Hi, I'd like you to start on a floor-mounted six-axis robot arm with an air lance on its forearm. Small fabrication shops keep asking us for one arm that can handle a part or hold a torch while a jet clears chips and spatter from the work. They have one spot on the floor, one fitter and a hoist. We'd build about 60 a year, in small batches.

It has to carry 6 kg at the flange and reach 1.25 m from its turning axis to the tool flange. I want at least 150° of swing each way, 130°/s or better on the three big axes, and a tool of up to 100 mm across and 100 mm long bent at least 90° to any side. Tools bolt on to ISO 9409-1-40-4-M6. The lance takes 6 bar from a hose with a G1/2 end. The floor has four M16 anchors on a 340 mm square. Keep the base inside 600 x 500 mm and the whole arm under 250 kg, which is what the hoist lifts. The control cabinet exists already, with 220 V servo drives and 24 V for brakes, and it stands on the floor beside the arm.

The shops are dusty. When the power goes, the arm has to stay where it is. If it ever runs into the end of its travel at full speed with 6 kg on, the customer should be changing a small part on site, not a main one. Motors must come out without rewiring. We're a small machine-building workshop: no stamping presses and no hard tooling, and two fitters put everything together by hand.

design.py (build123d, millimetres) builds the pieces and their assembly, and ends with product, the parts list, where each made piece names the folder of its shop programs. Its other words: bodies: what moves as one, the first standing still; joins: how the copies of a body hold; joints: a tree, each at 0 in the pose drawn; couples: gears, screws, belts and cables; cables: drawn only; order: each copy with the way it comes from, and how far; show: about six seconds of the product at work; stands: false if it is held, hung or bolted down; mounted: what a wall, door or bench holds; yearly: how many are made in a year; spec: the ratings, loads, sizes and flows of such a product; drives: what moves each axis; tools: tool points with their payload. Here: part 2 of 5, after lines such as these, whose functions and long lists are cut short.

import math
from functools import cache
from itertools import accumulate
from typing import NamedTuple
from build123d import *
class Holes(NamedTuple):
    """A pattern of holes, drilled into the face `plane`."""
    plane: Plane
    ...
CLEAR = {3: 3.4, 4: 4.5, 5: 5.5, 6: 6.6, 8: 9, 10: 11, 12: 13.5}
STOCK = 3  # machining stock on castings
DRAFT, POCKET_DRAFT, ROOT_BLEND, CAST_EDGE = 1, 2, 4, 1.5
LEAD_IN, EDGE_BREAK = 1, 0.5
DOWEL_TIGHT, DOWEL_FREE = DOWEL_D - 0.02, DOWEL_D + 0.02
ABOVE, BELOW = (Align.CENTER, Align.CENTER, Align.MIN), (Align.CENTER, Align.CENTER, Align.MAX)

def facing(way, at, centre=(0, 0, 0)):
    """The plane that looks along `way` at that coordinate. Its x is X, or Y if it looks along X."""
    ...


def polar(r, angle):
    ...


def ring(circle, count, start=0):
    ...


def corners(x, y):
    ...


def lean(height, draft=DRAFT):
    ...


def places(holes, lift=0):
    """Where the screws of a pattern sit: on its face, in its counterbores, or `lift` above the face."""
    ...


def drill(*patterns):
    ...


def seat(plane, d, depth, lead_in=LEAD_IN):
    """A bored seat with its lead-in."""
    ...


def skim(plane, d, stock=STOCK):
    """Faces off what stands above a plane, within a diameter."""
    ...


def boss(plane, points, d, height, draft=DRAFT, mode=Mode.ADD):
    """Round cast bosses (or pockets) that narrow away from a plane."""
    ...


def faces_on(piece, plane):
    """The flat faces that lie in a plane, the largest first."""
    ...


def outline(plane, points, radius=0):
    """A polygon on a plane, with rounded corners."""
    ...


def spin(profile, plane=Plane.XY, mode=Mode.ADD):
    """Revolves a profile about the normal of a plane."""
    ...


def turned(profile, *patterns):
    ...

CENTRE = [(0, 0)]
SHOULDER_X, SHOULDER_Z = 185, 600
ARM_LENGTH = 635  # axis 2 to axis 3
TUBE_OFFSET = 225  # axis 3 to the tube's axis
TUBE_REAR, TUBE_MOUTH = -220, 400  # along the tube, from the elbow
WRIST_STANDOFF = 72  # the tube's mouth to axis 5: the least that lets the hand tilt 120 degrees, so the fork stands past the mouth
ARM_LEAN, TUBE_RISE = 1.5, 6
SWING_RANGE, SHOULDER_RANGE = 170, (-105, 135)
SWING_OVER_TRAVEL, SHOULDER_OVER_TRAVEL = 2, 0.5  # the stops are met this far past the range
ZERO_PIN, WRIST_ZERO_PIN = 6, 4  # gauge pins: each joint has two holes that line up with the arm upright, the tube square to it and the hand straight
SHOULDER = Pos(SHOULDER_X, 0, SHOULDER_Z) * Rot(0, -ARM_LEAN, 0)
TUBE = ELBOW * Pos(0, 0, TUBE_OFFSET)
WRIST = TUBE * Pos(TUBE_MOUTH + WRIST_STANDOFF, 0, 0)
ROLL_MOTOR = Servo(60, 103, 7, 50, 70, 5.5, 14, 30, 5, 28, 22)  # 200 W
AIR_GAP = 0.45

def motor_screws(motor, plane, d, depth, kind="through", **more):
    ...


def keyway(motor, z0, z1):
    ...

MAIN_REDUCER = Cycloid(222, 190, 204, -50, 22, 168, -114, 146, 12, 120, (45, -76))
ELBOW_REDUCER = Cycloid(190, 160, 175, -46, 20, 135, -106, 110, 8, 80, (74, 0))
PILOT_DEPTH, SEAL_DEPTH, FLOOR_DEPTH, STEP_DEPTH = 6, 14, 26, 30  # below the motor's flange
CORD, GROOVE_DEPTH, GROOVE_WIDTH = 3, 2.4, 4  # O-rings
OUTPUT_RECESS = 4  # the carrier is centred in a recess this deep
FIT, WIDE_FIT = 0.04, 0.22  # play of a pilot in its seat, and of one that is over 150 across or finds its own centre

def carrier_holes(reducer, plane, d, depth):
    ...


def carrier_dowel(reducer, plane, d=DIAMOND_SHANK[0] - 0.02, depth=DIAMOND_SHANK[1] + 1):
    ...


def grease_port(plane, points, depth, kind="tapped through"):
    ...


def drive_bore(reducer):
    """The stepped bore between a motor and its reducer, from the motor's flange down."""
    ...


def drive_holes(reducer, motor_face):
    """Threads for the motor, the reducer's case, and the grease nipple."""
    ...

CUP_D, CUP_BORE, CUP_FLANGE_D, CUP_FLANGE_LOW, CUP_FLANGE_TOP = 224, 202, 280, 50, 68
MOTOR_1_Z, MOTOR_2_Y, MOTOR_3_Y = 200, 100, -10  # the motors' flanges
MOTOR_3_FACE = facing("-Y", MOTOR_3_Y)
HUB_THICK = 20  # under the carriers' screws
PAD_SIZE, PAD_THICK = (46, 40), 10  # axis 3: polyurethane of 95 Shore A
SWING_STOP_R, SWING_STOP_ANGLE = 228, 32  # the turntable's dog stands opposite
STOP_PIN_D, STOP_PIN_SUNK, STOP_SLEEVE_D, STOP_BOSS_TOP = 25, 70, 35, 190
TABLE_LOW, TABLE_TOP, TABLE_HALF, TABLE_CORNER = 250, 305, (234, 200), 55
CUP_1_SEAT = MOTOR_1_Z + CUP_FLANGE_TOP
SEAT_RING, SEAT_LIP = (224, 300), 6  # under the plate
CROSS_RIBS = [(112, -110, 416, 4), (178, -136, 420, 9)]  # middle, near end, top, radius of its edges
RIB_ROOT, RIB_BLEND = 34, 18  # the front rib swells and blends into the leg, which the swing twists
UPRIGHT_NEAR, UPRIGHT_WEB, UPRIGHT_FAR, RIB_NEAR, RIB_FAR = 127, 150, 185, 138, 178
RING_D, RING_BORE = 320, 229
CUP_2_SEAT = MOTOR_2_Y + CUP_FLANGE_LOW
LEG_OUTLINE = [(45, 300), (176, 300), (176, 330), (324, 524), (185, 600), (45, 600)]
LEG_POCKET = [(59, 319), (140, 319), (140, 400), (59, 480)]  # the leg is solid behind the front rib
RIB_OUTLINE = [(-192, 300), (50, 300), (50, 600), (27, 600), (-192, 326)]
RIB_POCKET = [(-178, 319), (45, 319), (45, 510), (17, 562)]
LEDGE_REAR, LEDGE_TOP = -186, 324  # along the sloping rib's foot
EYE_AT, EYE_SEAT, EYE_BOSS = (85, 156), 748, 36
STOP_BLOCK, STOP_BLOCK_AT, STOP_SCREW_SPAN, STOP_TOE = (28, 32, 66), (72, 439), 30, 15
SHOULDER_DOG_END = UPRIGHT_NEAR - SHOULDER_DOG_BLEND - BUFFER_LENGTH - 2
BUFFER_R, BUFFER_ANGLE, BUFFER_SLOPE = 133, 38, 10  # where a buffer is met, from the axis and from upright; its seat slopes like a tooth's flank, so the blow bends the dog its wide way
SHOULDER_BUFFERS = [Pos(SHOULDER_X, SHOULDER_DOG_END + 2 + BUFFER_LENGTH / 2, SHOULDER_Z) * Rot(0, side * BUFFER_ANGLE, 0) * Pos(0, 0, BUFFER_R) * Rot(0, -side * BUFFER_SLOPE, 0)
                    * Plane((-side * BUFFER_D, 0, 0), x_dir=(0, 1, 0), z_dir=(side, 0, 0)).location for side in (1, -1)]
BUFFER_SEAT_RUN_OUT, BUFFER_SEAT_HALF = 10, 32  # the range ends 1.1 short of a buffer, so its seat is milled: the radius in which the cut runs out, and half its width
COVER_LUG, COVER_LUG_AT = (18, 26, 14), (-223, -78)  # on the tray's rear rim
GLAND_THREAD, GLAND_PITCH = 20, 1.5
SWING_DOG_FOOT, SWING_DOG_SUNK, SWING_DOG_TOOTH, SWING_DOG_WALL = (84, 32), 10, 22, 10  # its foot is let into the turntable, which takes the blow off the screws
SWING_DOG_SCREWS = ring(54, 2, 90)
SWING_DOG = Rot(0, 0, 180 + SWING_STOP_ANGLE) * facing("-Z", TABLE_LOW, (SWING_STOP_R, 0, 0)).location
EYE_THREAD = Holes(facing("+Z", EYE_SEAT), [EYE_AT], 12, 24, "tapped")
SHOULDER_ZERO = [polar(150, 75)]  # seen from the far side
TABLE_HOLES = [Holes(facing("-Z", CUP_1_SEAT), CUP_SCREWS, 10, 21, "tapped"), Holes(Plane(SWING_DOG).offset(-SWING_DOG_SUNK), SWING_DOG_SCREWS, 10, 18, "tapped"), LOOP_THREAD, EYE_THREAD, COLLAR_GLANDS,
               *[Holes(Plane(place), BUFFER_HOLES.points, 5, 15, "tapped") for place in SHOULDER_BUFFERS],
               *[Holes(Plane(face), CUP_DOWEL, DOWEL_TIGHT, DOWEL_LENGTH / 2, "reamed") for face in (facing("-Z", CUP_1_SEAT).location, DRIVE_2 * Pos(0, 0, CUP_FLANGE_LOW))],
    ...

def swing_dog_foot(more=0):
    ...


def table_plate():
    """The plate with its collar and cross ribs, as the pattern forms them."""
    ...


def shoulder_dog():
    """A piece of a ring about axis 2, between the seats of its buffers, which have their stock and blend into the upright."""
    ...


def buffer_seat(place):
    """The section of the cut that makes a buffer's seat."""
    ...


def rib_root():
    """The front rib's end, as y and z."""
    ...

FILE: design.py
def table_upright():
    """The upright with its ring, dog and sloping rib, as two side cores form them."""
    ring_at = (SHOULDER_X, 0, SHOULDER_Z)
    with BuildPart() as upright:
        extrude(outline(facing("-Y", RIB_FAR), RIB_OUTLINE), amount=RIB_FAR - RIB_NEAR)
        fillet([edge for edge in upright.edges() if edge.length > 300], 4)
        extrude(outline(facing("-Y", RIB_FAR), LEG_OUTLINE), amount=RIB_FAR - UPRIGHT_NEAR)
        front, low = LEG_OUTLINE[0]
        with BuildSketch(facing("+X", LEDGE_REAR)) as ledge:
            Polygon((UPRIGHT_NEAR, low), (RIB_NEAR + 5, low), (RIB_NEAR + 5, LEDGE_TOP), (UPRIGHT_NEAR, LEDGE_TOP), align=None)
            fillet(ledge.vertices().sort_by_distance((UPRIGHT_NEAR, LEDGE_TOP))[0], 6)
        extrude(amount=front - LEDGE_REAR)
        extrude(facing("+X", CROSS_RIBS[1][0]) * rib_root(), amount=RIB_ROOT / 2, both=True)
        extrude(outline(facing("-Y", RIB_FAR), RIB_POCKET, 8), amount=RIB_FAR - UPRIGHT_WEB, mode=Mode.SUBTRACT)
        extrude(outline(facing("-Y", RIB_FAR), LEG_POCKET, 12), amount=RIB_FAR - UPRIGHT_WEB, mode=Mode.SUBTRACT)
        spin([(0, UPRIGHT_NEAR), (RING_D / 2, UPRIGHT_NEAR), (RING_D / 2, UPRIGHT_FAR, 3), (0, UPRIGHT_FAR)], facing("+Y", 0, ring_at))
        boss(facing("-Z", EYE_SEAT - EDGE_BREAK), [(EYE_AT[0], -EYE_AT[1])], EYE_BOSS, 50, -4)
        boss(facing("+Z", EYE_SEAT - EDGE_BREAK), [EYE_AT], EYE_BOSS, EDGE_BREAK + STOCK, 45)  # the stock on the eye bolt's seat slopes, and so leaves a chamfer
        add(shoulder_dog())
        seat(facing("+Y", UPRIGHT_FAR, ring_at), CUP_FLANGE_D - 2 * STOCK, UPRIGHT_FAR - CUP_2_SEAT - STOCK, 0)
        seat(facing("+Y", UPRIGHT_FAR, ring_at), RING_BORE, UPRIGHT_FAR - UPRIGHT_NEAR, 0)
    return upright.part


def make_turntable():
    with BuildPart() as table:
        add(table_plate())
        add(table_upright())
        seat(facing("-Z", CUP_1_SEAT - SEAT_LIP), CUP_FLANGE_D, SEAT_LIP)
        seat(facing("+Y", UPRIGHT_FAR, (SHOULDER_X, 0, SHOULDER_Z)), CUP_FLANGE_D, UPRIGHT_FAR - CUP_2_SEAT)
        extrude(Plane(SWING_DOG) * swing_dog_foot(), amount=-SWING_DOG_SUNK, mode=Mode.SUBTRACT)
        for place in SHOULDER_BUFFERS:
            extrude(buffer_seat(place), amount=BUFFER_SEAT_HALF, both=True, mode=Mode.SUBTRACT)
        skim(Plane(places(EYE_THREAD)[0]), EYE_BOSS)  # for the collar of a DIN 580 eye bolt
        drill(*TABLE_HOLES)
    return table.part


STOP_BLOCK_PLACE = facing("-Y", UPRIGHT_NEAR, (STOP_BLOCK_AT[0], 0, STOP_BLOCK_AT[1])).location
STOP_BLOCK_HOLES = Holes(facing("+Z", STOP_BLOCK[1]), [(0, way * STOP_SCREW_SPAN / 2) for way in (1, -1)], CLEAR[10], STOP_BLOCK[1], recess=(17, 12))


def stop_block_outline():
    x, y = STOP_BLOCK[0] / 2, STOP_BLOCK[2] / 2
    with BuildSketch() as plan:
        Polygon((x, -y), (x, y), (-x, y), (-x, STOP_TOE - y), (-x - STOP_TOE, STOP_TOE - y), (-x - STOP_TOE, -y), align=None)
        inner, *outer = plan.vertices().sort_by_distance((-x, STOP_TOE - y))
        fillet(outer, 2)
        fillet(plan.vertices().sort_by_distance(inner)[0], 7.5)
    return plan.sketch


def make_stop_block():
    """The drum's neck meets it at the end of the rear buffer's stroke."""
    with BuildPart() as block:
        extrude(stop_block_outline(), amount=STOP_BLOCK[1])
        drill(STOP_BLOCK_HOLES)
    return block.part


SWING_DOG_HOLES = Holes(facing("+Z", 0), SWING_DOG_SCREWS, CLEAR[10], SWING_DOG_SUNK, sink=22.5)


def swing_dog_tooth():
    """Its flanks meet the stop pin's sleeve."""
    half = round(SWING_STOP_R * math.sin(math.radians(180 - SWING_RANGE - SWING_OVER_TRAVEL)) - STOP_SLEEVE_D / 2, 1)
    return outline(Plane.XY, corners(SWING_DOG_FOOT[1] / 2 - FIT, half), 3)


def make_swing_dog():
    with BuildPart() as dog:
        extrude(swing_dog_foot(-FIT), amount=-SWING_DOG_SUNK)
        extrude(swing_dog_tooth(), amount=SWING_DOG_TOOTH)
        drill(SWING_DOG_HOLES)
    return dog.part


COVER_LUG_PLACE = Pos(*COVER_LUG_AT, TABLE_TOP)
COVER_LUG_HOLE = Holes(facing("+Z", COVER_LUG[2]), CENTRE, CLEAR[5], COVER_LUG[2], sink=11.3)


def make_cover_lug():
    with BuildPart() as lug:
        Box(*COVER_LUG, align=ABOVE)
        drill(COVER_LUG_HOLE)
    return lug.part


# ---------------------------------------------------------------- lower arm: shoulder drum, in coordinates on axis 2

DRUM_D, DRUM_NEAR, DRUM_FAR, DRUM_BORE = 322, -135, 124, 298
NECK_D, NECK_TOP, NECK_BORE, NECK_BLEND = 244, 190, 194, 8
CARRIER_2_Y = MOTOR_2_Y + MAIN_REDUCER.output_face
WEB_NEAR, WEB_FAR, HUB_D, NECK_FLOOR = -29, -16, 190, 104
DISC_D, DISC_THICK, DISC_SEAT = 296, 6, -122
DISC_CIRCLE, DISC_RIB = 276, 14  # each of the disc's screws stands in a rib of the wall
DISC_SCREWS = ring(DISC_CIRCLE, 6)
COLUMN_SPIGOT, SPIGOT_DEPTH = 200, 5
NECK_SCREWS, NECK_DOWEL = ring(226, 12, 15), [(113, 0)]
DRUM_HUB_HOLES = carrier_holes(MAIN_REDUCER, facing("-Y", CARRIER_2_Y - HUB_THICK), CLEAR[10], HUB_THICK)
OUTLET_SEAT, OUTLET_SEAT_D = WEB_NEAR + 5, 20  # faced for the grease's drain plug, behind the face disc
SHOULDER_OUTLET = grease_port(facing("-Y", OUTLET_SEAT), [(0, -36)], CARRIER_2_Y - OUTLET_SEAT)
DRUM_LUG_FLANK, DRUM_LUG_WAIST = 18, 130  # the lug that meets the dog's buffers: its flanks reach so far in past them; its radius between them
DRUM_LUG_ENDS = [ARM_LEAN + BUFFER_ANGLE - SHOULDER_RANGE[0] + SHOULDER_OVER_TRAVEL, 360 + ARM_LEAN - BUFFER_ANGLE - SHOULDER_RANGE[1] - SHOULDER_OVER_TRAVEL]  # forward from the neck
DRUM_LUG_FLANKS = [(side, Pos(*polar(BUFFER_R, 90 - end)) * Rot(0, 0, 90 - end + side * BUFFER_SLOPE)) for side, end in zip((1, -1), DRUM_LUG_ENDS)]  # where a buffer is met; x runs out along the flank
LUG_LAND, LUG_LAND_RUN_OUT, LUG_LAND_END = 7, 9.5, SHOULDER_DOG_END - 2  # each flank has a milled land for its buffer: how far out it is flat, its radius and its floor
DRUM_HOLES = [DRUM_HUB_HOLES, carrier_dowel(MAIN_REDUCER, facing("+Y", CARRIER_2_Y)), SHOULDER_OUTLET, Holes(facing("+Y", DRUM_FAR), SHOULDER_ZERO, ZERO_PIN, 12, "reamed"),
              Holes(facing("-Y", DISC_SEAT), DISC_SCREWS, 6, 14, "tapped"),
              Holes(facing("+Z", NECK_TOP), NECK_SCREWS, 8, 18, "tapped"), Holes(facing("+Z", NECK_TOP), NECK_DOWEL, DOWEL_TIGHT, 10, "reamed")]


def drum_body():
    reach = DRUM_D / 2
    with BuildPart() as body:
        spin([(0, -reach), (DRUM_D / 2 - lean(reach), -reach), (DRUM_D / 2, 0), (DRUM_D / 2 - lean(reach), reach), (0, reach)], facing("+Y", 0))
        with Locations(Rot(0, 0, 90)):
            Cylinder(NECK_D / 2, NECK_TOP + STOCK, align=ABOVE)
        fillet(body.edges().filter_by(GeomType.BSPLINE), NECK_BLEND)
        split(bisect_by=facing("+Y", DRUM_NEAR))
        split(bisect_by=facing("-Y", DRUM_FAR))
    return body.part


def drum_lug():
    """Its flanks, with their stock, come parallel to the buffers' seats, and run out into the drum's rim."""
    first, last = ([tuple((flank * Pos(reach, side * STOCK)).position)[:2] for reach in (DRUM_D / 4, -DRUM_LUG_FLANK)] for side, flank in DRUM_LUG_FLANKS)
    return outline(Plane.XY, [*first, polar(DRUM_LUG_WAIST, 90 - sum(DRUM_LUG_ENDS) / 2), *reversed(last)], 3)


def lug_lands():
    with BuildSketch(facing("-Y", DRUM_FAR)) as cuts:
        with Locations(*[flank * Pos(LUG_LAND - DRUM_LUG_FLANK, side * LUG_LAND_RUN_OUT) for side, flank in DRUM_LUG_FLANKS]):
            SlotCenterToCenter(2 * DRUM_LUG_FLANK, 2 * LUG_LAND_RUN_OUT)
    return cuts.sketch


def drum_room():
    """The rooms on both sides of the web, and the neck that joins them."""
    r, axis = DRUM_BORE / 2, facing("+Y", 0)
    hub_near, hub_far = CARRIER_2_Y - HUB_THICK - STOCK, CARRIER_2_Y + OUTPUT_RECESS + STOCK
    with BuildPart() as room:
        spin([(0, DRUM_NEAR), (r + lean(WEB_NEAR - DRUM_NEAR), DRUM_NEAR), (r, WEB_NEAR, 5), (HUB_D / 2 + 8, WEB_NEAR), (HUB_D / 2, hub_near), (58, hub_near), (48, WEB_NEAR + 4), (0, WEB_NEAR + 4)], axis)
        with BuildSketch(facing("-Y", WEB_NEAR)):
            with PolarLocations((DISC_CIRCLE + DRUM_D) / 4, len(DISC_SCREWS)):
                SlotCenterToCenter((DRUM_D - DISC_CIRCLE) / 2, DISC_RIB + 2 * lean(WEB_NEAR - DISC_SEAT))
        extrude(amount=WEB_NEAR - DISC_SEAT + STOCK, taper=DRAFT, mode=Mode.SUBTRACT)
        spin([(0, DRUM_FAR), (r + lean(DRUM_FAR - WEB_FAR), DRUM_FAR), (r, WEB_FAR, 5), (HUB_D / 2 + 8, WEB_FAR), (HUB_D / 2, hub_far), (0, hub_far)], axis)
        extrude(facing("-Y", DRUM_FAR) * drum_lug(), amount=DRUM_FAR - WEB_FAR, mode=Mode.SUBTRACT)
        with Locations((0, 0, NECK_TOP + STOCK)):
            Cylinder(NECK_BORE / 2, NECK_TOP + STOCK - NECK_FLOOR, align=BELOW)
    return room.part


def make_shoulder_drum():
    with BuildPart() as drum:
        add(drum_body())
        add(drum_room(), mode=Mode.SUBTRACT)
        skim(facing("+Z", NECK_TOP), NECK_D + 10)
        seat(facing("+Z", NECK_TOP), COLUMN_SPIGOT, SPIGOT_DEPTH + 1)
        skim(facing("+Y", CARRIER_2_Y + OUTPUT_RECESS), HUB_D + 10)
        seat(facing("+Y", CARRIER_2_Y + OUTPUT_RECESS), MAIN_REDUCER.output + FIT / 2, OUTPUT_RECESS)
        extrude(lug_lands(), amount=DRUM_FAR - LUG_LAND_END, mode=Mode.SUBTRACT)
        skim(facing("-Y", CARRIER_2_Y - HUB_THICK), HUB_D + 10)
        skim(facing("-Y", DISC_SEAT), DRUM_BORE + 1)
        skim(Plane(places(SHOULDER_OUTLET)[0]), OUTLET_SEAT_D)
        drill(*DRUM_HOLES)
    return drum.part


DISC_PLACE = SHOULDER * facing("-Y", DISC_SEAT).location
DISC_RING_HOLE = 17  # in line with the carrier's screws
DISC_SLOT_R, DISC_SLOT_WIDE, DISC_SLOT_ARC = 120, 32, 30
DISC_HOLES = Holes(facing("+Z", DISC_THICK), DISC_SCREWS, CLEAR[6], DISC_THICK)
DISC_THREAD = Holes(facing("+Z", DISC_THICK), CENTRE, 6, DISC_THICK, "tapped through")


def disc_blank():
    with BuildSketch() as blank:
        Circle(DISC_D / 2)
        with Locations(*DRUM_HUB_HOLES.points):
            Circle(DISC_RING_HOLE / 2, mode=Mode.SUBTRACT)
        with Locations(*DISC_SCREWS):
            Circle(DISC_HOLES.d / 2, mode=Mode.SUBTRACT)
        with BuildLine(mode=Mode.PRIVATE) as way:
            CenterArc((0, 0), DISC_SLOT_R, 90 - DISC_SLOT_ARC / 2, DISC_SLOT_ARC)
        SlotArc(way.edge(), DISC_SLOT_WIDE, mode=Mode.SUBTRACT)
    return blank.sketch


def make_face_disc():
    with BuildPart() as disc:
        extrude(disc_blank(), amount=DISC_THICK)
        drill(DISC_THREAD)
    return disc.part


# ---------------------------------------------------------------- column: z = 0 is its joint with the drum

COLUMN_LENGTH, COLUMN_FLANGE_D, COLUMN_FLANGE, COLUMN_WALL = 195, 250, 20, 8
COLUMN_FOOT_D, COLUMN_TOP_D = 202, 168
INNER_FLANGE, HEAD_SPIGOT, ARM_BORE = 45, 92, 78
COLUMN = SHOULDER * Pos(0, 0, NECK_TOP)
HEAD_SCREWS, HEAD_DOWEL = ring(122, 8, 22.5), [(61, 0)]
COLUMN_SHELF = COLUMN_LENGTH - INNER_FLANGE
COLUMN_INSIDE = [(COLUMN_TOP_D / 2 - 5, COLUMN_SHELF - STOCK), (COLUMN_FOOT_D / 2 - COLUMN_WALL - 1, COLUMN_FLANGE), (COLUMN_FOOT_D / 2 - COLUMN_WALL, -SPIGOT_DEPTH)]
COLUMN_OUTSIDE = [(COLUMN_FOOT_D / 2 + 4, COLUMN_FLANGE + STOCK), (COLUMN_FOOT_D / 2, COLUMN_FLANGE + 9), (COLUMN_TOP_D / 2, COLUMN_LENGTH)]
COLUMN_FOOT = [((COLUMN_SPIGOT - WIDE_FIT) / 2, -SPIGOT_DEPTH, LEAD_IN), ((COLUMN_SPIGOT - WIDE_FIT) / 2, 0), (COLUMN_FLANGE_D / 2, 0, 1), (COLUMN_FLANGE_D / 2, COLUMN_FLANGE, EDGE_BREAK),
               (COLUMN_FOOT_D / 2 + 4, COLUMN_FLANGE)]
COLUMN_TOP = [((HEAD_SPIGOT - FIT) / 2, COLUMN_LENGTH), ((HEAD_SPIGOT - FIT) / 2, COLUMN_LENGTH + SPIGOT_DEPTH, LEAD_IN), (ARM_BORE / 2, COLUMN_LENGTH + SPIGOT_DEPTH, 1),
              (ARM_BORE / 2, COLUMN_SHELF), (COLUMN_TOP_D / 2 - 10, COLUMN_SHELF), (COLUMN_TOP_D / 2 - 10, COLUMN_SHELF - STOCK)]
COLUMN_FLANGE_HOLES = Holes(facing("+Z", COLUMN_FLANGE), NECK_SCREWS, CLEAR[8], COLUMN_FLANGE)
COLUMN_SHELF_HOLES = Holes(facing("-Z", COLUMN_SHELF), HEAD_SCREWS, CLEAR[10], INNER_FLANGE)
COLUMN_DOWELS = [Holes(facing("-Z", 0), NECK_DOWEL, DOWEL_FREE, 12, "reamed"), Holes(facing("+Z", COLUMN_LENGTH), HEAD_DOWEL, DOWEL_FREE, 12, "reamed")]


def make_column():
    with BuildPart() as column:
        spin([*COLUMN_FOOT, *COLUMN_OUTSIDE, *COLUMN_TOP, *COLUMN_INSIDE])
        chamfer(faces_on(column, facing("+Z", COLUMN_LENGTH))[0].outer_wire().edges(), EDGE_BREAK)
        drill(COLUMN_FLANGE_HOLES, COLUMN_SHELF_HOLES, *COLUMN_DOWELS)
    return column.part


# ---------------------------------------------------------------- elbow head, in coordinates on axis 3

HEAD_D, HEAD_NEAR, HEAD_FAR, HEAD_RIM = 243, -90, 16, 19
HEAD_LOW = NECK_TOP + COLUMN_LENGTH - ARM_LENGTH
KEYHOLE_HALF, KEYHOLE_LOW, KEYHOLE_CORNER = 91, -219, 46
NECK_ROWS = [(HEAD_LOW + 9, 85, 82), (-215, 86, 72), (-185, 87, 54), (-150, 88, 40), (-120, 88, 36), (-95, 88, 36)]  # height, half width, corner radius
HEAD_LIP_D, HEAD_LIP = 180, 11
HEAD_BOSS_D, HOUSING_ROOM, HEAD_FLOOR = 196, 244, -224
CASE_3_Y = MOTOR_3_Y - ELBOW_REDUCER.flange_face
MOTOR_SEAT_D = 178
PAD_FACE, PAD_AT = 105, (-10, -115)  # as far from the axis as the housing's wings, which land flat on the pads
PAD_SEAT, PAD_SEAT_Y, PAD_SEAT_HEIGHT = PAD_FACE - PAD_THICK, (-37, 30), 48
ELBOW_ZERO = [(45, -100)]
HEAD_SOCKETS = Holes(facing("+Y", NECK_ROWS[3][1]), [(-18, 160), (18, 160)], GLAND_THREAD, 16, "tapped through", fine=GLAND_PITCH)


def pad_face(side):
    """Where a stop pad lies on its seat."""
    return facing("+X" if side > 0 else "-X", side * PAD_SEAT, (0, *PAD_AT))


HEAD_HOLES = [*drive_holes(ELBOW_REDUCER, MOTOR_3_FACE), HEAD_SOCKETS, Holes(facing("-Y", MOTOR_3_Y - STOCK), ELBOW_ZERO, ZERO_PIN, HEAD_FAR - MOTOR_3_Y + STOCK, "reamed"),
              Holes(facing("-Z", HEAD_LOW), HEAD_SCREWS, 10, HEAD_FLOOR - HEAD_LOW, "tapped through"), Holes(facing("-Z", HEAD_LOW), HEAD_DOWEL, DOWEL_TIGHT, 10, "reamed"),
              Holes(facing("-Y", HEAD_NEAR), [polar(110, 45), polar(110, 135), (-80, -150), (80, -150)], 5, 10, "tapped")]  # for the motor's cover


def keyhole(plane, inset=0):
    with BuildSketch(plane) as shape:
        with Locations((0, (KEYHOLE_LOW + inset) / 2)):
            RectangleRounded(2 * (KEYHOLE_HALF - inset), -KEYHOLE_LOW - inset, KEYHOLE_CORNER - inset)
        Circle(HEAD_D / 2 - inset)
        fillet(shape.vertices().filter_by_position(Axis.Y, -HEAD_D / 2, -KEYHOLE_CORNER - 1), 25 + inset)
    return shape.sketch


def neck_section(z, half, radius):
    """A rounded square whose flanks lean in from the parting."""
    with BuildSketch(Plane.XY.offset(z)) as section:
        side = half - lean(half, 1.3)
        Polygon((half, 0), (side, half), (-side, half), (-half, 0), (-side, -half), (side, -half), align=None)
        fillet([corner for corner in section.vertices() if abs(corner.Y) > 1], radius)
    return section.sketch


def head_body():
    with BuildPart() as body:
        loft([neck_section(*row) for row in NECK_ROWS])
        with Locations(Location((0, 0, HEAD_LOW - STOCK), (0, 0, 90))):
            Cylinder(HEAD_LIP_D / 2, HEAD_LIP + STOCK, align=ABOVE)
        for side in (1, -1):  # the pads' seats narrow both ways from the parting
            section = outline(facing("-Y", 0, (side * (PAD_SEAT + STOCK - 14), 0, PAD_AT[1])), corners(14, PAD_SEAT_HEIGHT / 2), 2)
            for end in PAD_SEAT_Y:
                extrude(section, amount=-end, taper=DRAFT)
        boss(facing("+Y", HEAD_FAR), CENTRE, HOUSING_ROOM, 100, -DRAFT, Mode.SUBTRACT)
        extrude(keyhole(facing("-Y", 0)), amount=STOCK - HEAD_NEAR, taper=DRAFT)
        with BuildPart() as back:
            boss(facing("+Y", 0), CENTRE, HEAD_D, HEAD_FAR)
            fillet(back.edges().sort_by(Axis.Y)[-1], CAST_EDGE)
        boss(facing("+Y", HEAD_FAR), CENTRE, HEAD_BOSS_D, CASE_3_Y + STOCK - HEAD_FAR, POCKET_DRAFT)
        boss(facing("-Y", CASE_3_Y + STOCK), CENTRE, ELBOW_REDUCER.pilot - 3 * STOCK, CASE_3_Y + 2 * STOCK - MOTOR_3_Y - FLOOR_DEPTH - 2 * STOCK, 5, Mode.SUBTRACT)
    return body.part


def head_room():
    """The motor's keyhole, the room in the neck, and the way down into the column."""
    with BuildPart() as room:
        extrude(keyhole(facing("-Y", MOTOR_3_Y - STOCK), HEAD_RIM + 2), amount=MOTOR_3_Y - HEAD_NEAR)
        extrude(outline(facing("+Z", HEAD_FLOOR), corners(74, 74), 73), amount=30)
        extrude(outline(facing("+Z", HEAD_FLOOR + 30), corners(75, 76), 56), amount=56)
        with Locations((0, 0, HEAD_LOW - STOCK)):
            Cylinder(ARM_BORE / 2, HEAD_FLOOR - HEAD_LOW + STOCK, align=ABOVE)
    return room.part


def make_elbow_head():
    with BuildPart() as head:
        add(head_body())
        add(head_room(), mode=Mode.SUBTRACT)
        skim(facing("-Y", HEAD_NEAR), 2 * HEAD_D)
        skim(MOTOR_3_FACE, MOTOR_SEAT_D)
        skim(facing("+Y", CASE_3_Y), HEAD_BOSS_D + 4)
        outer = ELBOW_REDUCER.pilot / 2 + 4
        spin([(0, 1), (outer, 1), (outer, 0), *drive_bore(ELBOW_REDUCER), (outer, ELBOW_REDUCER.flange_face), (outer, ELBOW_REDUCER.flange_face - 1), (0, ELBOW_REDUCER.flange_face - 1)],
             MOTOR_3_FACE, Mode.SUBTRACT)
        skim(facing("-Z", HEAD_LOW), HEAD_LIP_D + 10)
        for side in (1, -1):
            extrude(outline(pad_face(side), corners(PAD_SIZE[0], PAD_SEAT_HEIGHT / 2 + 2)), amount=STOCK + 1, mode=Mode.SUBTRACT)
        chamfer(faces_on(head, facing("-Y", HEAD_NEAR))[0].edges(), EDGE_BREAK)
        for plane in (facing("-Z", HEAD_LOW), pad_face(1), pad_face(-1)):
            chamfer(faces_on(head, plane)[0].outer_wire().edges(), EDGE_BREAK)
        seat(facing("-Z", HEAD_LOW), HEAD_SPIGOT, SPIGOT_DEPTH + 1)
        drill(*HEAD_HOLES)
    return head.part


# ---------------------------------------------------------------- elbow housing, in coordinates on axis 3 with x along the tube

HOUSING_D, HOUSING_NEAR, HOUSING_FAR, HOUSING_BORE = 232, HEAD_FAR + 3, 118, 208
CARRIER_3_Y = MOTOR_3_Y - ELBOW_REDUCER.output_face
SEAT_LENGTH, SEAT_WIDTH, SEAT_LOW, SEAT_TOP, SEAT_ROOT = 282, 116, PAD_FACE, 135, 150
HEAD_ROOM = 250  # under the seat, over the head
DISH_D, DISH_FLOOR, CLIP_BOSS, HOUSING_HUB_FACE = 140, 108, 30, 160
WING_FACE, WING_RUN_OUT, WING_CHAMFER = 48, 9, 2
SEAT_SCREWS, SEAT_DOWELS = corners(127, 40), ring(254, 2)
HOUSING_HUB_HOLES = carrier_holes(ELBOW_REDUCER, facing("+Y", DISH_FLOOR), CLEAR[10], DISH_FLOOR - CARRIER_3_Y)
SEAT_HOLES = Holes(facing("-Z", SEAT_LOW), SEAT_SCREWS, CLEAR[10], SEAT_TOP - SEAT_LOW, sink=22.5)
ELBOW_OUTLET = grease_port(facing("+Y", DISH_FLOOR), [(27, 0)], DISH_FLOOR - CARRIER_3_Y)
ELBOW_CLIP_THREAD = Holes(facing("+Y", HOUSING_FAR), CENTRE, 6, 13, "tapped")
HOUSING_HOLES = [HOUSING_HUB_HOLES, carrier_dowel(ELBOW_REDUCER, HOUSING_HUB_HOLES.plane, depth=HOUSING_HUB_HOLES.depth), ELBOW_OUTLET, SEAT_HOLES, ELBOW_CLIP_THREAD,
                 Holes(facing("+Z", SEAT_TOP), SEAT_DOWELS, DOWEL_TIGHT, 12, "reamed"), Holes(facing("-Y", HOUSING_NEAR), ELBOW_ZERO, ZERO_PIN, 12, "reamed")]

def housing_casting():
    near, far = facing("-Y", HOUSING_NEAR), facing("+Y", HOUSING_NEAR)
    x, root, top, low = SEAT_LENGTH / 2, SEAT_ROOT / 2, SEAT_TOP + STOCK, SEAT_LOW - STOCK
    with BuildPart() as housing:
        extrude(outline(near, [(x, low), (x, top), (-x, top), (-x, low)], 3), amount=HOUSING_NEAR + SEAT_WIDTH / 2, taper=DRAFT)
        boss(near, CENTRE, HEAD_ROOM, HOUSING_NEAR + SEAT_WIDTH / 2, -DRAFT, Mode.SUBTRACT)
        tee = [(root, 70), (root, low), (x, low), (x, top), (-x, top), (-x, low), (-root, low), (-root, 70)]
        extrude(outline(far, [(u, -z) for u, z in tee], 3), amount=SEAT_WIDTH / 2 - HOUSING_NEAR, taper=DRAFT)
        with BuildPart() as barrel:
            boss(far, CENTRE, HOUSING_D, HOUSING_FAR - HOUSING_NEAR)
            fillet(barrel.edges().sort_by(Axis.Y)[-1], 12)
        gusset = [(facing("+Y", SEAT_WIDTH / 2), root - 12, SEAT_TOP - 3), (facing("+Y", HOUSING_FAR - 16), root - 40, HOUSING_D / 2 - 4)]
        loft([outline(plane, [(half, -80), (half, -high), (-half, -high), (-half, -80)], 8) for plane, half, high in gusset])
        boss(far, CENTRE, HOUSING_BORE, CARRIER_3_Y - OUTPUT_RECESS - STOCK - HOUSING_NEAR, POCKET_DRAFT, Mode.SUBTRACT)
        spin([(70, CARRIER_3_Y - 8), (100, CARRIER_3_Y - 8), (99, HOUSING_FAR - 14), (80, HOUSING_FAR - 14), (77, CARRIER_3_Y - 7)], facing("+Y", 0), Mode.SUBTRACT)
    return housing.part


def seat_outline(inset=0):
    """The saddle's seat; its ends have the casting's draft."""
    half = SEAT_WIDTH / 2 - inset
    return [(side * (SEAT_LENGTH / 2 - inset - lean(abs(y - HOUSING_NEAR))), y) for side in (1, -1) for y in (-half, HOUSING_NEAR, half)[::side]]


def wing_room(side, more=0):
    with BuildSketch(Plane.XZ) as room:
        with Locations((side * SEAT_LENGTH / 2, SEAT_LOW - WING_RUN_OUT)):
            SlotCenterToCenter(2 * WING_FACE, 2 * (WING_RUN_OUT + more))
    return room.sketch


def make_elbow_housing():
    with BuildPart() as housing:
        add(housing_casting())
        skim(facing("+Z", SEAT_TOP - EDGE_BREAK), 2 * SEAT_LENGTH, STOCK + EDGE_BREAK)
        loft([outline(facing("+Z", SEAT_TOP - EDGE_BREAK + inset), seat_outline(inset)) for inset in (0, EDGE_BREAK)], ruled=True)
        for side in (1, -1):  # the wings are faced for the pads, and chamfered all round
            tip = [(side * (SEAT_LENGTH / 2 + x * WING_CHAMFER), SEAT_LOW + z * WING_CHAMFER) for x, z in ((-1, 0), (1, 0), (1, 2))]
            extrude(wing_room(side) + outline(Plane.XZ, tip), amount=SEAT_WIDTH / 2 + 1, both=True, mode=Mode.SUBTRACT)
            for way in (1, -1):
                extrude(Pos(0, way * SEAT_WIDTH / 2) * wing_room(side, EDGE_BREAK), amount=way * EDGE_BREAK, taper=45, mode=Mode.SUBTRACT)
        skim(facing("-Y", CARRIER_3_Y - OUTPUT_RECESS), HOUSING_HUB_FACE)
        seat(facing("-Y", CARRIER_3_Y - OUTPUT_RECESS), ELBOW_REDUCER.output + FIT / 2, OUTPUT_RECESS)
        spin([(CLIP_BOSS / 2, DISH_FLOOR), (DISH_D / 2, DISH_FLOOR), (DISH_D / 2, HOUSING_FAR), (CLIP_BOSS / 2, HOUSING_FAR)], facing("+Y", 0), Mode.SUBTRACT)
        chamfer(faces_on(housing, facing("+Y", HOUSING_FAR)).edges().sort_by(SortBy.LENGTH)[:2], EDGE_BREAK)
        drill(*HOUSING_HOLES)
    return housing.part


# ---------------------------------------------------------------- forearm tube, in coordinates on its axis over the elbow

TUBE_D, TUBE_WALL, CAP_THICK, CASING_LIP = 160, 4, 3, 3  # drawn precision tube to EN 10305; both seats are bored after welding
TUBE_START, TUBE_END = TUBE_REAR + CAP_THICK, TUBE_MOUTH - CASING_LIP
CASING_SCREW_ROWS, CASING_SCREW_ANGLES = (365, 385), (55, -55, 180)  # from the top
TUBE_SOCKET_ROW, TUBE_SEAT_D, TUBE_SEAT_LENGTH = (-20, 20), 153, 50
CAP_LENGTH, CAP_FLOOR, CAP_ROOM, CAP_RING_Z = 24, 4, 134, 8  # a plain lid over the wiring plate, its plugs and its cell
CAP_SCREW_Z, CAP_SCREW_ANGLES = 18, (-30, -90, -150)
TUBE_PROFILE = [(TUBE_D / 2, TUBE_START), (TUBE_D / 2, TUBE_END), (TUBE_SEAT_D / 2, TUBE_END, 0.5), (TUBE_SEAT_D / 2, TUBE_END - TUBE_SEAT_LENGTH),
                (TUBE_D / 2 - TUBE_WALL, TUBE_END - TUBE_SEAT_LENGTH), (TUBE_D / 2 - TUBE_WALL, TUBE_REAR + CAP_LENGTH + 2), (TUBE_SEAT_D / 2, TUBE_REAR + CAP_LENGTH + 2),
                (TUBE_SEAT_D / 2, TUBE_START, LEAD_IN)]
SADDLE_LENGTH, SADDLE_LOW, SADDLE_TOP, SADDLE_WINDOW, SADDLE_WINDOW_CORNER = 280, SEAT_TOP - TUBE_OFFSET, -57, (220, 84), 10
LANCE_Z, LUG_LENGTH, LUG_WIDTH, LUG_TOP, LUG_MIDDLES = 114, 75, 38, 133, (-107, 292)
PIPE_D, PIPE_BORE, PIPE_REAR, PIPE_FRONT = 21.3, 14.9, -174, 372  # DN15, heavy series
G_HALF, G_HALF_PITCH, G_HALF_LENGTH = 20.955, 1.814, 14  # ISO 228 G1/2, made up with thread sealant


def radial(angle, r):
    """The plane that touches a cylinder about X, so many degrees from its top."""
    return Plane(Rot(angle, 0, 0) * Pos(0, 0, r))


TUBE_SCREW_HOLES = [Holes(radial(angle, TUBE_D / 2), [(x, 0) for x in CASING_SCREW_ROWS], CLEAR[5], TUBE_WALL + 1, sink=11.3) for angle in CASING_SCREW_ANGLES]
CAP_SCREW_HOLES = [Holes(radial(angle, TUBE_D / 2), [(TUBE_REAR + CAP_SCREW_Z, 0)], CLEAR[5], TUBE_WALL + 1, sink=11.3) for angle in CAP_SCREW_ANGLES]
TUBE_HOLES = [*TUBE_SCREW_HOLES, *CAP_SCREW_HOLES,
              Holes(facing("+Y", TUBE_D / 2), [(x, 0) for x in TUBE_SOCKET_ROW], GLAND_THREAD, TUBE_WALL + 1, "tapped through", fine=GLAND_PITCH),  # in one with their boss
              Holes(facing("-Z", -TUBE_D / 2), [(TUBE_REAR + CAP_LENGTH + 10, 0)], 3, TUBE_WALL + 1)]  # the last lets condensation out


def radial_threads(angles, r, levels):
    """Threads for the tube's screws, in a piece whose z runs along the tube."""
    return [Holes(Plane(facing("+X", 0).location.inverse() * radial(angle, r).location), [(z, 0) for z in levels], 5, 10, "tapped through") for angle in angles]


def make_tube():
    with BuildPart() as tube:
        spin(TUBE_PROFILE, facing("+X", 0))
        drill(*TUBE_HOLES)
    return tube.part


CAP = TUBE * facing("+X", TUBE_REAR).location
SPIGOT_D, CAP_RING_BORE = TUBE_SEAT_D - WIDE_FIT, TUBE_SEAT_D - 5  # of the cap and of the wrist casing
CAP_GROOVE = [(SPIGOT_D / 2, CAP_RING_Z - GROOVE_WIDTH / 2), (TUBE_SEAT_D / 2 - GROOVE_DEPTH, CAP_RING_Z - GROOVE_WIDTH / 2),
              (TUBE_SEAT_D / 2 - GROOVE_DEPTH, CAP_RING_Z + GROOVE_WIDTH / 2), (SPIGOT_D / 2, CAP_RING_Z + GROOVE_WIDTH / 2)]
CAP_PROFILE = [(0, 0), (TUBE_D / 2, 0, 0.5), (TUBE_D / 2, CAP_THICK), (SPIGOT_D / 2, CAP_THICK), *CAP_GROOVE, (SPIGOT_D / 2, CAP_LENGTH, LEAD_IN),
               (CAP_ROOM / 2, CAP_LENGTH, 0.5), (CAP_ROOM / 2, CAP_FLOOR), (0, CAP_FLOOR)]
CAP_HOLES = radial_threads(CAP_SCREW_ANGLES, SPIGOT_D / 2, [CAP_SCREW_Z])


def make_tube_cap():
    return turned(CAP_PROFILE, *CAP_HOLES)


WIRING = TUBE * facing("-X", TUBE_REAR + 80).location * Rot(0, 0, 180)  # the wiring plate's front face: z points to the cap, y up
EARTH_TAB_WIDTH, EARTH_TAB_LOW, EARTH_TAB_THICK, TAB_CIRCLE = 24, 56, 6, 126  # welded into the tube: three carry the wiring plate, the fourth takes the tube's bond
TAB_ANGLES, BOND_TAB_ANGLE, BOND_TAB_Z = (90, 210, 330), 165, 36
EARTH_TABS = [WIRING * Rot(0, 0, angle - 90) * Pos(0, 0, z) for angle, z in [*[(angle, -EARTH_TAB_THICK) for angle in TAB_ANGLES], (BOND_TAB_ANGLE, BOND_TAB_Z)]]
TAB_BOND = Holes(facing("+Z", EARTH_TAB_THICK), [(0, TAB_CIRCLE / 2)], 4, EARTH_TAB_THICK, "tapped through")


def earth_tab_blank():
    with BuildSketch() as blank:
        Circle(TUBE_D / 2 - TUBE_WALL)
        with Locations((0, EARTH_TAB_LOW)):
            RectangleRounded(EARTH_TAB_WIDTH, TUBE_D / 2, 4, align=(Align.CENTER, Align.MIN), mode=Mode.INTERSECT)
    return blank.sketch


def make_earth_tab():
    with BuildPart() as tab:
        extrude(earth_tab_blank(), amount=EARTH_TAB_THICK)
        drill(TAB_BOND)
    return tab.part


def tube_seat(length):
    with Locations(facing("+X", 0)):
        Cylinder(TUBE_D / 2, length, mode=Mode.SUBTRACT)


SADDLE_HOLES = [Holes(facing("-Z", SADDLE_LOW), SEAT_SCREWS, 10, 26, "tapped through"), Holes(facing("-Z", SADDLE_LOW), SEAT_DOWELS[:1], DOWEL_FREE, 11, "reamed")]
SADDLE_SLOT_LENGTH, SADDLE_SLOT_DEPTH = 10, 9  # the second dowel stands in a slot that points at the first


def saddle_slot():
    with BuildSketch(facing("-Z", SADDLE_LOW)) as slot:
        with Locations(SEAT_DOWELS[1]):
            SlotOverall(SADDLE_SLOT_LENGTH, DOWEL_FREE)
    return slot.sketch


def make_saddle():
    with BuildPart() as saddle:
        with BuildSketch(Plane.XY.offset(SADDLE_LOW)):
            RectangleRounded(SADDLE_LENGTH, SEAT_WIDTH, 2 * EDGE_BREAK)
            RectangleRounded(*SADDLE_WINDOW, SADDLE_WINDOW_CORNER, mode=Mode.SUBTRACT)
        extrude(amount=SADDLE_TOP - SADDLE_LOW)
        chamfer(saddle.faces().sort_by(Axis.Z)[0].outer_wire().edges(), EDGE_BREAK)
        tube_seat(SADDLE_LENGTH)
        extrude(saddle_slot(), amount=-SADDLE_SLOT_DEPTH, mode=Mode.SUBTRACT)
        drill(*SADDLE_HOLES)
    return saddle.part


LUG_LOW, LUG_CHAMFER = TUBE_D / 2 - 3, 3
LUG_BORE = Holes(facing("+X", LUG_LENGTH / 2), [(0, LANCE_Z)], 22, LUG_LENGTH)  # pipe to EN 10255 is up to 21.8 across
LUG_THREADS = Holes(facing("-Y", -LUG_WIDTH / 2), [(x, LANCE_Z) for x in (-20, 20)], 8, 11, "tapped through")


def make_lance_lug():
    with BuildPart() as lug:
        with Locations((0, 0, LUG_LOW)):
            Box(LUG_LENGTH, LUG_WIDTH, LUG_TOP - LUG_LOW, align=ABOVE)
        chamfer(lug.edges().filter_by(Axis.X).group_by(Axis.Z)[-1], LUG_CHAMFER)
        tube_seat(LUG_LENGTH)
        drill(LUG_BORE, LUG_THREADS)
    return lug.part


GLAND_BOSS_SIZE, GLAND_BOSS = (76, 36, 10), TUBE * Rot(-90, 0, 0)  # a flat face and a whole thread for the sockets of the wrist's trunks
TUBE_SOCKETS = Holes(facing("+Z", LUG_LOW + GLAND_BOSS_SIZE[2]), [(x, 0) for x in TUBE_SOCKET_ROW], GLAND_THREAD, GLAND_BOSS_SIZE[2], "tapped through", fine=GLAND_PITCH)


def make_gland_boss():
    with BuildPart() as block:
        with Locations((0, 0, LUG_LOW)):
            Box(*GLAND_BOSS_SIZE, align=ABOVE)
        tube_seat(GLAND_BOSS_SIZE[0])
        drill(TUBE_SOCKETS)
    return block.part


# ---------------------------------------------------------------- lance: z runs along the tube

LANCE = TUBE * facing("+X", 0, (0, 0, LANCE_Z)).location
NOZZLE_D, NOZZLE_NOSE, NOZZLE_BORE = 28, 19, 11
NOZZLE_REAR, NOZZLE_TIP = PIPE_FRONT - G_HALF_LENGTH, 390  # it ends behind a full-size tool that is bent to the lance's side


def pipe_end(end, way):
    """A male pipe thread, from its tip to its run-out."""
    return [(G_HALF / 2, end, 1.2), (G_HALF / 2, end + way * (G_HALF_LENGTH + 4)), (PIPE_D / 2, end + way * (G_HALF_LENGTH + 4.5))]


PIPE_PROFILE = [(PIPE_BORE / 2, PIPE_REAR), *pipe_end(PIPE_REAR, 1), *pipe_end(PIPE_FRONT, -1)[::-1], (PIPE_BORE / 2, PIPE_FRONT)]
NOZZLE_THREAD_END = NOZZLE_REAR + G_HALF_LENGTH + 4
NOZZLE_PROFILE = [(G_HALF / 2, NOZZLE_REAR), (NOZZLE_D / 2, NOZZLE_REAR, 1), (NOZZLE_D / 2, NOZZLE_THREAD_END + 2), (NOZZLE_NOSE / 2, NOZZLE_TIP, 1), (NOZZLE_BORE / 2, NOZZLE_TIP),
                  (NOZZLE_BORE / 2, NOZZLE_THREAD_END + 3), (G_HALF / 2, NOZZLE_THREAD_END)]
UNION_FRONT, UNION_REAR, HOSE_END = PIPE_REAR + G_HALF_LENGTH, -210, -244


def make_lance_pipe():
    return turned(PIPE_PROFILE)


def make_nozzle():
    return turned(NOZZLE_PROFILE)


def hexagon(across_flats, z):
    with BuildSketch(Plane.XY.offset(z)) as section:
        RegularPolygon(across_flats / 2, 6, major_radius=False)
    return section.sketch


def nut(across_flats, z0, z1):
    extrude(hexagon(across_flats, z0), amount=z1 - z0)


def make_hose_union():
    with BuildPart() as union:
        spin([(0, UNION_REAR - 10), (G_HALF / 2, UNION_REAR - 10, 1), (G_HALF / 2, UNION_REAR), (15, UNION_REAR, 2), (15, UNION_FRONT, 1), (0, UNION_FRONT)])
        nut(36, UNION_REAR + 10, UNION_REAR + 30)
        nut(30, UNION_FRONT - 12, UNION_FRONT - 1)
        drill(Holes(facing("+Z", UNION_FRONT), CENTRE, G_HALF, G_HALF_LENGTH), Holes(facing("+Z", UNION_FRONT), CENTRE, 14, 60))
    return union.part


def make_hose_end():
    with BuildPart() as end:
        spin([(0, HOSE_END), (16, HOSE_END, 1), (16, UNION_REAR - 16, 1), (11, UNION_REAR - 16), (11, UNION_REAR - 13), (0, UNION_REAR - 13)])
        nut(27, UNION_REAR - 13, UNION_REAR)
        drill(Holes(facing("+Z", UNION_REAR), CENTRE, G_HALF, 10), Holes(facing("+Z", UNION_REAR), CENTRE, 14, UNION_REAR - HOSE_END))
    return end.part


# ---------------------------------------------------------------- wrist, axis 4: z runs along the tube from the wrist's centre

ROLL = WRIST * facing("+X", 0).location
MOUTH = -WRIST_STANDOFF
CASING_D, CASING_BORE, CASING_REAR_BORE = 150, 135, 126
CASING_LAND, CASING_LAND_END = SPIGOT_D, MOUTH - TUBE_SEAT_LENGTH
MOUTH_SEAL, MOUTH_SEAL_DEPTH = (130, 145, 7), 8  # runs on the fork's collar; the casing's lip is bedded on the tube in sealant
GUIDE_SEAL = (19, 30, 5)  # in the roll flange: it shuts the hollow shaft, and so the gear room, off from the fork
ROLL_SEAT, BULKHEAD, CASING_REAR = -189, 12, -238
ROLL_UNIT_D, ROLL_UNIT_BODY, ROLL_UNIT_FLANGE, ROLL_UNIT_SCREWS = 95, 74, 8, ring(84, 12)  # hollow strain wave unit, size 20
ROLL_OUTPUT_D, ROLL_OUTPUT, ROLL_OUTPUT_SCREWS = 62, 19, ring(46, 8)
ROLL_INPUT_D, ROLL_INPUT, ROLL_INPUT_SCREWS, ROLL_BORE = 34, -31.5, ring(27.5, 6), 21
ROLL_UNIT = ROLL * Pos(0, 0, ROLL_SEAT)
PLATE_SCREWS, FORK_SCREWS, FORK_DOWEL = ring(139, 4, 45), corners(51, 18), [(51, 0)]
CASING_PROFILE = [(MOUTH_SEAL[1] / 2, MOUTH, 0.5), (TUBE_D / 2, MOUTH, 0.5), (TUBE_D / 2, MOUTH - CASING_LIP), (CASING_LAND / 2, MOUTH - CASING_LIP),
                  (CASING_LAND / 2, CASING_LAND_END + 1), (CASING_D / 2, CASING_LAND_END - 3), (CASING_D / 2, CASING_REAR, 1),
                  (CASING_REAR_BORE / 2, CASING_REAR, 1), (CASING_REAR_BORE / 2, ROLL_SEAT - BULKHEAD), (ROLL_UNIT_BODY / 2 + FIT / 4, ROLL_SEAT - BULKHEAD),
                  (ROLL_UNIT_BODY / 2 + FIT / 4, ROLL_SEAT, 0.5), (CASING_BORE / 2, ROLL_SEAT), (CASING_BORE / 2, MOUTH - MOUTH_SEAL_DEPTH), (MOUTH_SEAL[1] / 2, MOUTH - MOUTH_SEAL_DEPTH)]
BULKHEAD_PLUGS = Holes(facing("-Z", ROLL_SEAT - BULKHEAD), FORK_SCREWS, 12, BULKHEAD, "tapped through", fine=1.5)  # the fork's screws are put in through these
CASING_HOLES = [Holes(facing("+Z", ROLL_SEAT), ROLL_UNIT_SCREWS, 3, BULKHEAD, "tapped through"), Holes(facing("-Z", CASING_REAR), PLATE_SCREWS, 5, 12, "tapped"),
                BULKHEAD_PLUGS, *radial_threads(CASING_SCREW_ANGLES, CASING_LAND / 2, [x - TUBE_MOUTH + MOUTH for x in CASING_SCREW_ROWS])]
BELT_PITCH, BELT_TEETH, BELT_WIDTH, PULLEY_TEETH = 3, 100, 9, 20  # HTD 3M: it bears 100 N, and the peak torque of axis 5 asks 60
TILT_MOTOR_X = -(BELT_TEETH - PULLEY_TEETH) * BELT_PITCH / 2
BELT_WINDOW = Holes(facing("+Y", TUBE_D / 2, (0, 0, TILT_MOTOR_X)), CENTRE, 60, 20)  # the belt is changed and tensioned through it, with the wrist drawn out of the tube
PLUG_WINDOW = Holes(facing("+X", TUBE_D / 2, (0, -26, TILT_MOTOR_X)), CENTRE, 56, 40)  # over the plugs of motor 5


def make_wrist_casing():
    return turned(CASING_PROFILE, *CASING_HOLES, BELT_WINDOW, PLUG_WINDOW)


ROLL_UNIT_HOLES = Holes(facing("+Z", ROLL_UNIT_FLANGE), ROLL_UNIT_SCREWS, 3.5, ROLL_UNIT_FLANGE)
ROLL_OUTPUT_THREADS = Holes(facing("+Z", ROLL_OUTPUT), ROLL_OUTPUT_SCREWS, 4, 7)
ROLL_INPUT_THREADS = Holes(facing("-Z", ROLL_INPUT), ROLL_INPUT_SCREWS, 3, 4.8)


def make_roll_reducer_housing():
    body, ring_seat = ROLL_UNIT_BODY / 2, ROLL_OUTPUT_D / 2 + AIR_GAP
    return turned([(13.5, -25.5), (body, -25.5, 1), (body, 0), (ROLL_UNIT_D / 2, 0), (ROLL_UNIT_D / 2, ROLL_UNIT_FLANGE), (body, ROLL_UNIT_FLANGE), (body, ROLL_OUTPUT - 3, 0.5),
                   (ring_seat, ROLL_OUTPUT - 3), (ring_seat, 7.5), (13.5, 7.5)], ROLL_UNIT_HOLES)


def make_roll_reducer_output():
    return turned([(13.5, 8), (ROLL_OUTPUT_D / 2, 8), (ROLL_OUTPUT_D / 2, ROLL_OUTPUT, 0.5), (13.5, ROLL_OUTPUT)], ROLL_OUTPUT_THREADS)


def make_roll_reducer_input():
    return turned([(ROLL_BORE / 2, ROLL_INPUT), (ROLL_INPUT_D / 2, ROLL_INPUT, 0.3), (ROLL_INPUT_D / 2, -26), (13, -26), (13, ROLL_OUTPUT + 1), (ROLL_BORE / 2, ROLL_OUTPUT + 1)], ROLL_INPUT_THREADS)


# The spur pair runs in a closed room that is a third full of grease; the motor has an oil seal, and it and its plate are bedded in liquid gasket.
MODULE, GEAR_TEETH, PINION_TEETH, BACKLASH, PRESSURE_ANGLE = 1, 50, 30, 0.06, 20
ROLL_MOTOR_OFFSET = MODULE * (GEAR_TEETH + PINION_TEETH) / 2
PLATE_THICK, PLATE_REAR, GUIDE_D, GUIDE_BORE = 10, CASING_REAR - 10, 19, 16
GUIDE_COLLAR, GUIDE_COLLAR_THICK = 23, 1.5  # shut in by the roll motor's flange
ROLL_MOTOR_FACE = Plane((0, ROLL_MOTOR_OFFSET, PLATE_REAR), x_dir=(0, 1, 0), z_dir=(0, 0, -1))
ROLL_MOTOR_SEAT = ROLL_MOTOR.spigot + FIT / 2
DRIVE_4 = ROLL * ROLL_MOTOR_FACE.location
PLATE_PROFILE = [(0, PLATE_REAR), (CASING_D / 2, PLATE_REAR, 1), (CASING_D / 2, CASING_REAR, 0.5), ((CASING_REAR_BORE - FIT) / 2, CASING_REAR),
                 ((CASING_REAR_BORE - FIT) / 2, CASING_REAR + 2, 0.5), (0, CASING_REAR + 2)]
PLATE_HOLES = Holes(facing("-Z", PLATE_REAR), PLATE_SCREWS, CLEAR[5], PLATE_THICK)
GUIDE_SEAT = Holes(facing("-Z", PLATE_REAR), CENTRE, GUIDE_D, PLATE_THICK + 2, "reamed")
GUIDE_RECESS = (GUIDE_COLLAR + 1, GUIDE_COLLAR_THICK + 0.2)
PLATE_THREADS = motor_screws(ROLL_MOTOR, ROLL_MOTOR_FACE, 5, PLATE_THICK + 2, "tapped through")
GEAR_PORTS = grease_port(facing("-Z", PLATE_REAR), [(48, -20), (0, 52)], PLATE_THICK + 2)  # the nipple beside the mesh, the drain at the bottom


def make_roll_motor_plate():
    with BuildPart() as plate:
        spin(PLATE_PROFILE)
        seat(ROLL_MOTOR_FACE, ROLL_MOTOR_SEAT, PLATE_THICK + 2, 0.5)
        seat(GUIDE_SEAT.plane, *GUIDE_RECESS, 0)
        drill(PLATE_HOLES, GUIDE_SEAT, PLATE_THREADS, GEAR_PORTS)
    return plate.part


GUIDE_SHOULDER, GUIDE_END = PLATE_REAR + GUIDE_RECESS[1], ROLL_SEAT + ROLL_OUTPUT + 8
GUIDE_REAR = GUIDE_SHOULDER - GUIDE_COLLAR_THICK
GUIDE_PROFILE = [(GUIDE_BORE / 2, GUIDE_REAR, 0.5), (GUIDE_COLLAR / 2, GUIDE_REAR), (GUIDE_COLLAR / 2, GUIDE_SHOULDER), (GUIDE_D / 2 + 0.04, GUIDE_SHOULDER),
                 (GUIDE_D / 2 + 0.04, GUIDE_END, 0.3), (GUIDE_BORE / 2, GUIDE_END, 0.5)]


def make_cable_guide():
    return turned(GUIDE_PROFILE)


def spur_teeth(teeth, phase):
    """An involute wheel with a tooth's middle at `phase` degrees."""
    pitch_r = MODULE * teeth / 2
    base, tip, root = pitch_r * math.cos(math.radians(PRESSURE_ANGLE)), pitch_r + MODULE, pitch_r - 1.25 * MODULE

    def involute(r):
        angle = math.acos(min(base / r, 1))
        return math.degrees(math.tan(angle) - angle)

    def half_tooth(r):
        return 90 / teeth - math.degrees(BACKLASH / 2 / pitch_r) + involute(pitch_r) - involute(r)

    with BuildSketch() as wheel:
        with BuildLine():
            for k in range(teeth):
                middle = phase + 360 * k / teeth
                rising, falling = ([polar(r, middle + side * half_tooth(r)) for r in (root, pitch_r, tip)] for side in (-1, 1))
                ThreePointArc(*rising)
                Line(rising[-1], falling[-1])
                ThreePointArc(*falling)
                Line(falling[0], polar(root, middle + 360 / teeth - half_tooth(root)))
        make_face()
    return wheel.sketch


GEAR_WIDTH, GEAR_RECESS = 12, 2  # z = 0 lies on the reducer's input end
GEAR_PROFILE = [(ROLL_BORE / 2, 0), (ROLL_INPUT_D / 2 + FIT / 4, 0), (ROLL_INPUT_D / 2 + FIT / 4, GEAR_RECESS, 0.3), (MODULE * (GEAR_TEETH / 2 + 1), GEAR_RECESS, 0.3),
                (MODULE * (GEAR_TEETH / 2 + 1), GEAR_RECESS - GEAR_WIDTH, 0.3), (ROLL_BORE / 2, GEAR_RECESS - GEAR_WIDTH, 0.3)]
GEAR_HOLES = Holes(facing("-Z", GEAR_RECESS - GEAR_WIDTH), ROLL_INPUT_SCREWS, CLEAR[3], GEAR_WIDTH - GEAR_RECESS)
GEAR_PLACE = ROLL_UNIT * Pos(0, 0, ROLL_INPUT)


def make_roll_gear():
    with BuildPart() as gear:
        spin(GEAR_PROFILE)
        extrude(spur_teeth(GEAR_TEETH, 0), amount=GEAR_WIDTH, both=True, mode=Mode.INTERSECT)
        drill(GEAR_HOLES)
    return gear.part


PINION_END, PINION_WIDTH, PINION_HUB_END, PINION_HUB = -ROLL_MOTOR.shaft_length, 13, -7, 26  # in its motor's coordinates
PINION_PROFILE = [(ROLL_MOTOR.shaft / 2 + FIT / 4, PINION_END, 0.3), (MODULE * (PINION_TEETH / 2 + 1), PINION_END, 0.3), (MODULE * (PINION_TEETH / 2 + 1), PINION_END + PINION_WIDTH, 0.3),
                  (PINION_HUB / 2, PINION_END + PINION_WIDTH), (PINION_HUB / 2, PINION_HUB_END, 0.5), (ROLL_MOTOR.shaft / 2 + FIT / 4, PINION_HUB_END, 0.5)]
PINION_THREAD = Holes(facing("+X", PINION_HUB / 2), [(0, PINION_HUB_END - 5)], 4, 5, "tapped through")


def make_roll_pinion():
    with BuildPart() as pinion:
        spin(PINION_PROFILE)
        extrude(spur_teeth(PINION_TEETH, 0), amount=PINION_END, mode=Mode.INTERSECT)
        keyway(ROLL_MOTOR, PINION_END, PINION_HUB_END)
        drill(PINION_THREAD)
    return pinion.part


ROLL_FACE, FORK_REAR = ROLL_SEAT + ROLL_OUTPUT, -158
ROLL_FLANGE_D, FORK_PILOT, FORK_PILOT_DEPTH = 124, 70, 3
# The motors' plugs pass the guide and the grommet's hole one by one. The grommet is slit, goes in after them and grips the leads, which turn with the fork from here on.
GROMMET_HOLE, GROMMET_PANEL, GROMMET_BORE, GROMMET_LIP, GROMMET_FLANGE, GROMMET_ROOM = GUIDE_BORE, 1.5, 7, 2.5, 2, 24
GUIDE_SEAL_FLOOR, GROMMET_FACE = GUIDE_END - 1, FORK_REAR + FORK_PILOT_DEPTH - GROMMET_FLANGE
ROLL_FLANGE_PROFILE = [(GUIDE_SEAL[1] / 2, ROLL_FACE, 0.5), (ROLL_OUTPUT_D / 2 + FIT / 4, ROLL_FACE), (ROLL_OUTPUT_D / 2 + FIT / 4, ROLL_FACE - 2, 0.5), (ROLL_FLANGE_D / 2, ROLL_FACE - 2, 1),
                       (ROLL_FLANGE_D / 2, FORK_REAR, 0.5), ((FORK_PILOT - FIT) / 2, FORK_REAR), ((FORK_PILOT - FIT) / 2, FORK_REAR + FORK_PILOT_DEPTH, 0.5),
                       (GROMMET_ROOM / 2, FORK_REAR + FORK_PILOT_DEPTH, 0.5), (GROMMET_ROOM / 2, GROMMET_FACE), (GROMMET_HOLE / 2, GROMMET_FACE), (GROMMET_HOLE / 2, GROMMET_FACE - GROMMET_PANEL),
                       (GROMMET_ROOM / 2, GROMMET_FACE - GROMMET_PANEL), (GROMMET_ROOM / 2, GUIDE_SEAL_FLOOR), (GUIDE_SEAL[1] / 2, GUIDE_SEAL_FLOOR)]
ROLL_FLANGE_HOLES = Holes(facing("+Z", FORK_REAR + FORK_PILOT_DEPTH), ROLL_OUTPUT_SCREWS, CLEAR[4], FORK_REAR + FORK_PILOT_DEPTH - ROLL_FACE, recess=(8, 8.5))
FORK_BOLT_HOLES = Holes(facing("-Z", ROLL_FACE - 2), FORK_SCREWS, CLEAR[6], FORK_REAR - ROLL_FACE + 2)
ROLL_FLANGE_DOWEL = Holes(facing("+Z", FORK_REAR), FORK_DOWEL, DOWEL_TIGHT, FORK_REAR - ROLL_FACE + 2, "reamed")


def make_roll_flange():
    return turned(ROLL_FLANGE_PROFILE, ROLL_FLANGE_HOLES, FORK_BOLT_HOLES, ROLL_FLANGE_DOWEL)


def make_grommet(bore_d, hole_d, panel):
    bore, hole, rim, back = bore_d / 2, hole_d / 2, hole_d / 2 + GROMMET_LIP, -panel - GROMMET_FLANGE
    return turned([(bore, GROMMET_FLANGE, 0.4), (rim, GROMMET_FLANGE, 0.8), (rim, 0), (hole, 0), (hole, -panel), (rim, -panel), (rim, back, 0.8), (bore, back, 0.4)])


# ---------------------------------------------------------------- wiring plate: it stands across the tube, and the wrist is plugged to it from behind

WIRING_D, WIRING_THICK, PILLAR_HEIGHT = 148, 3, 30
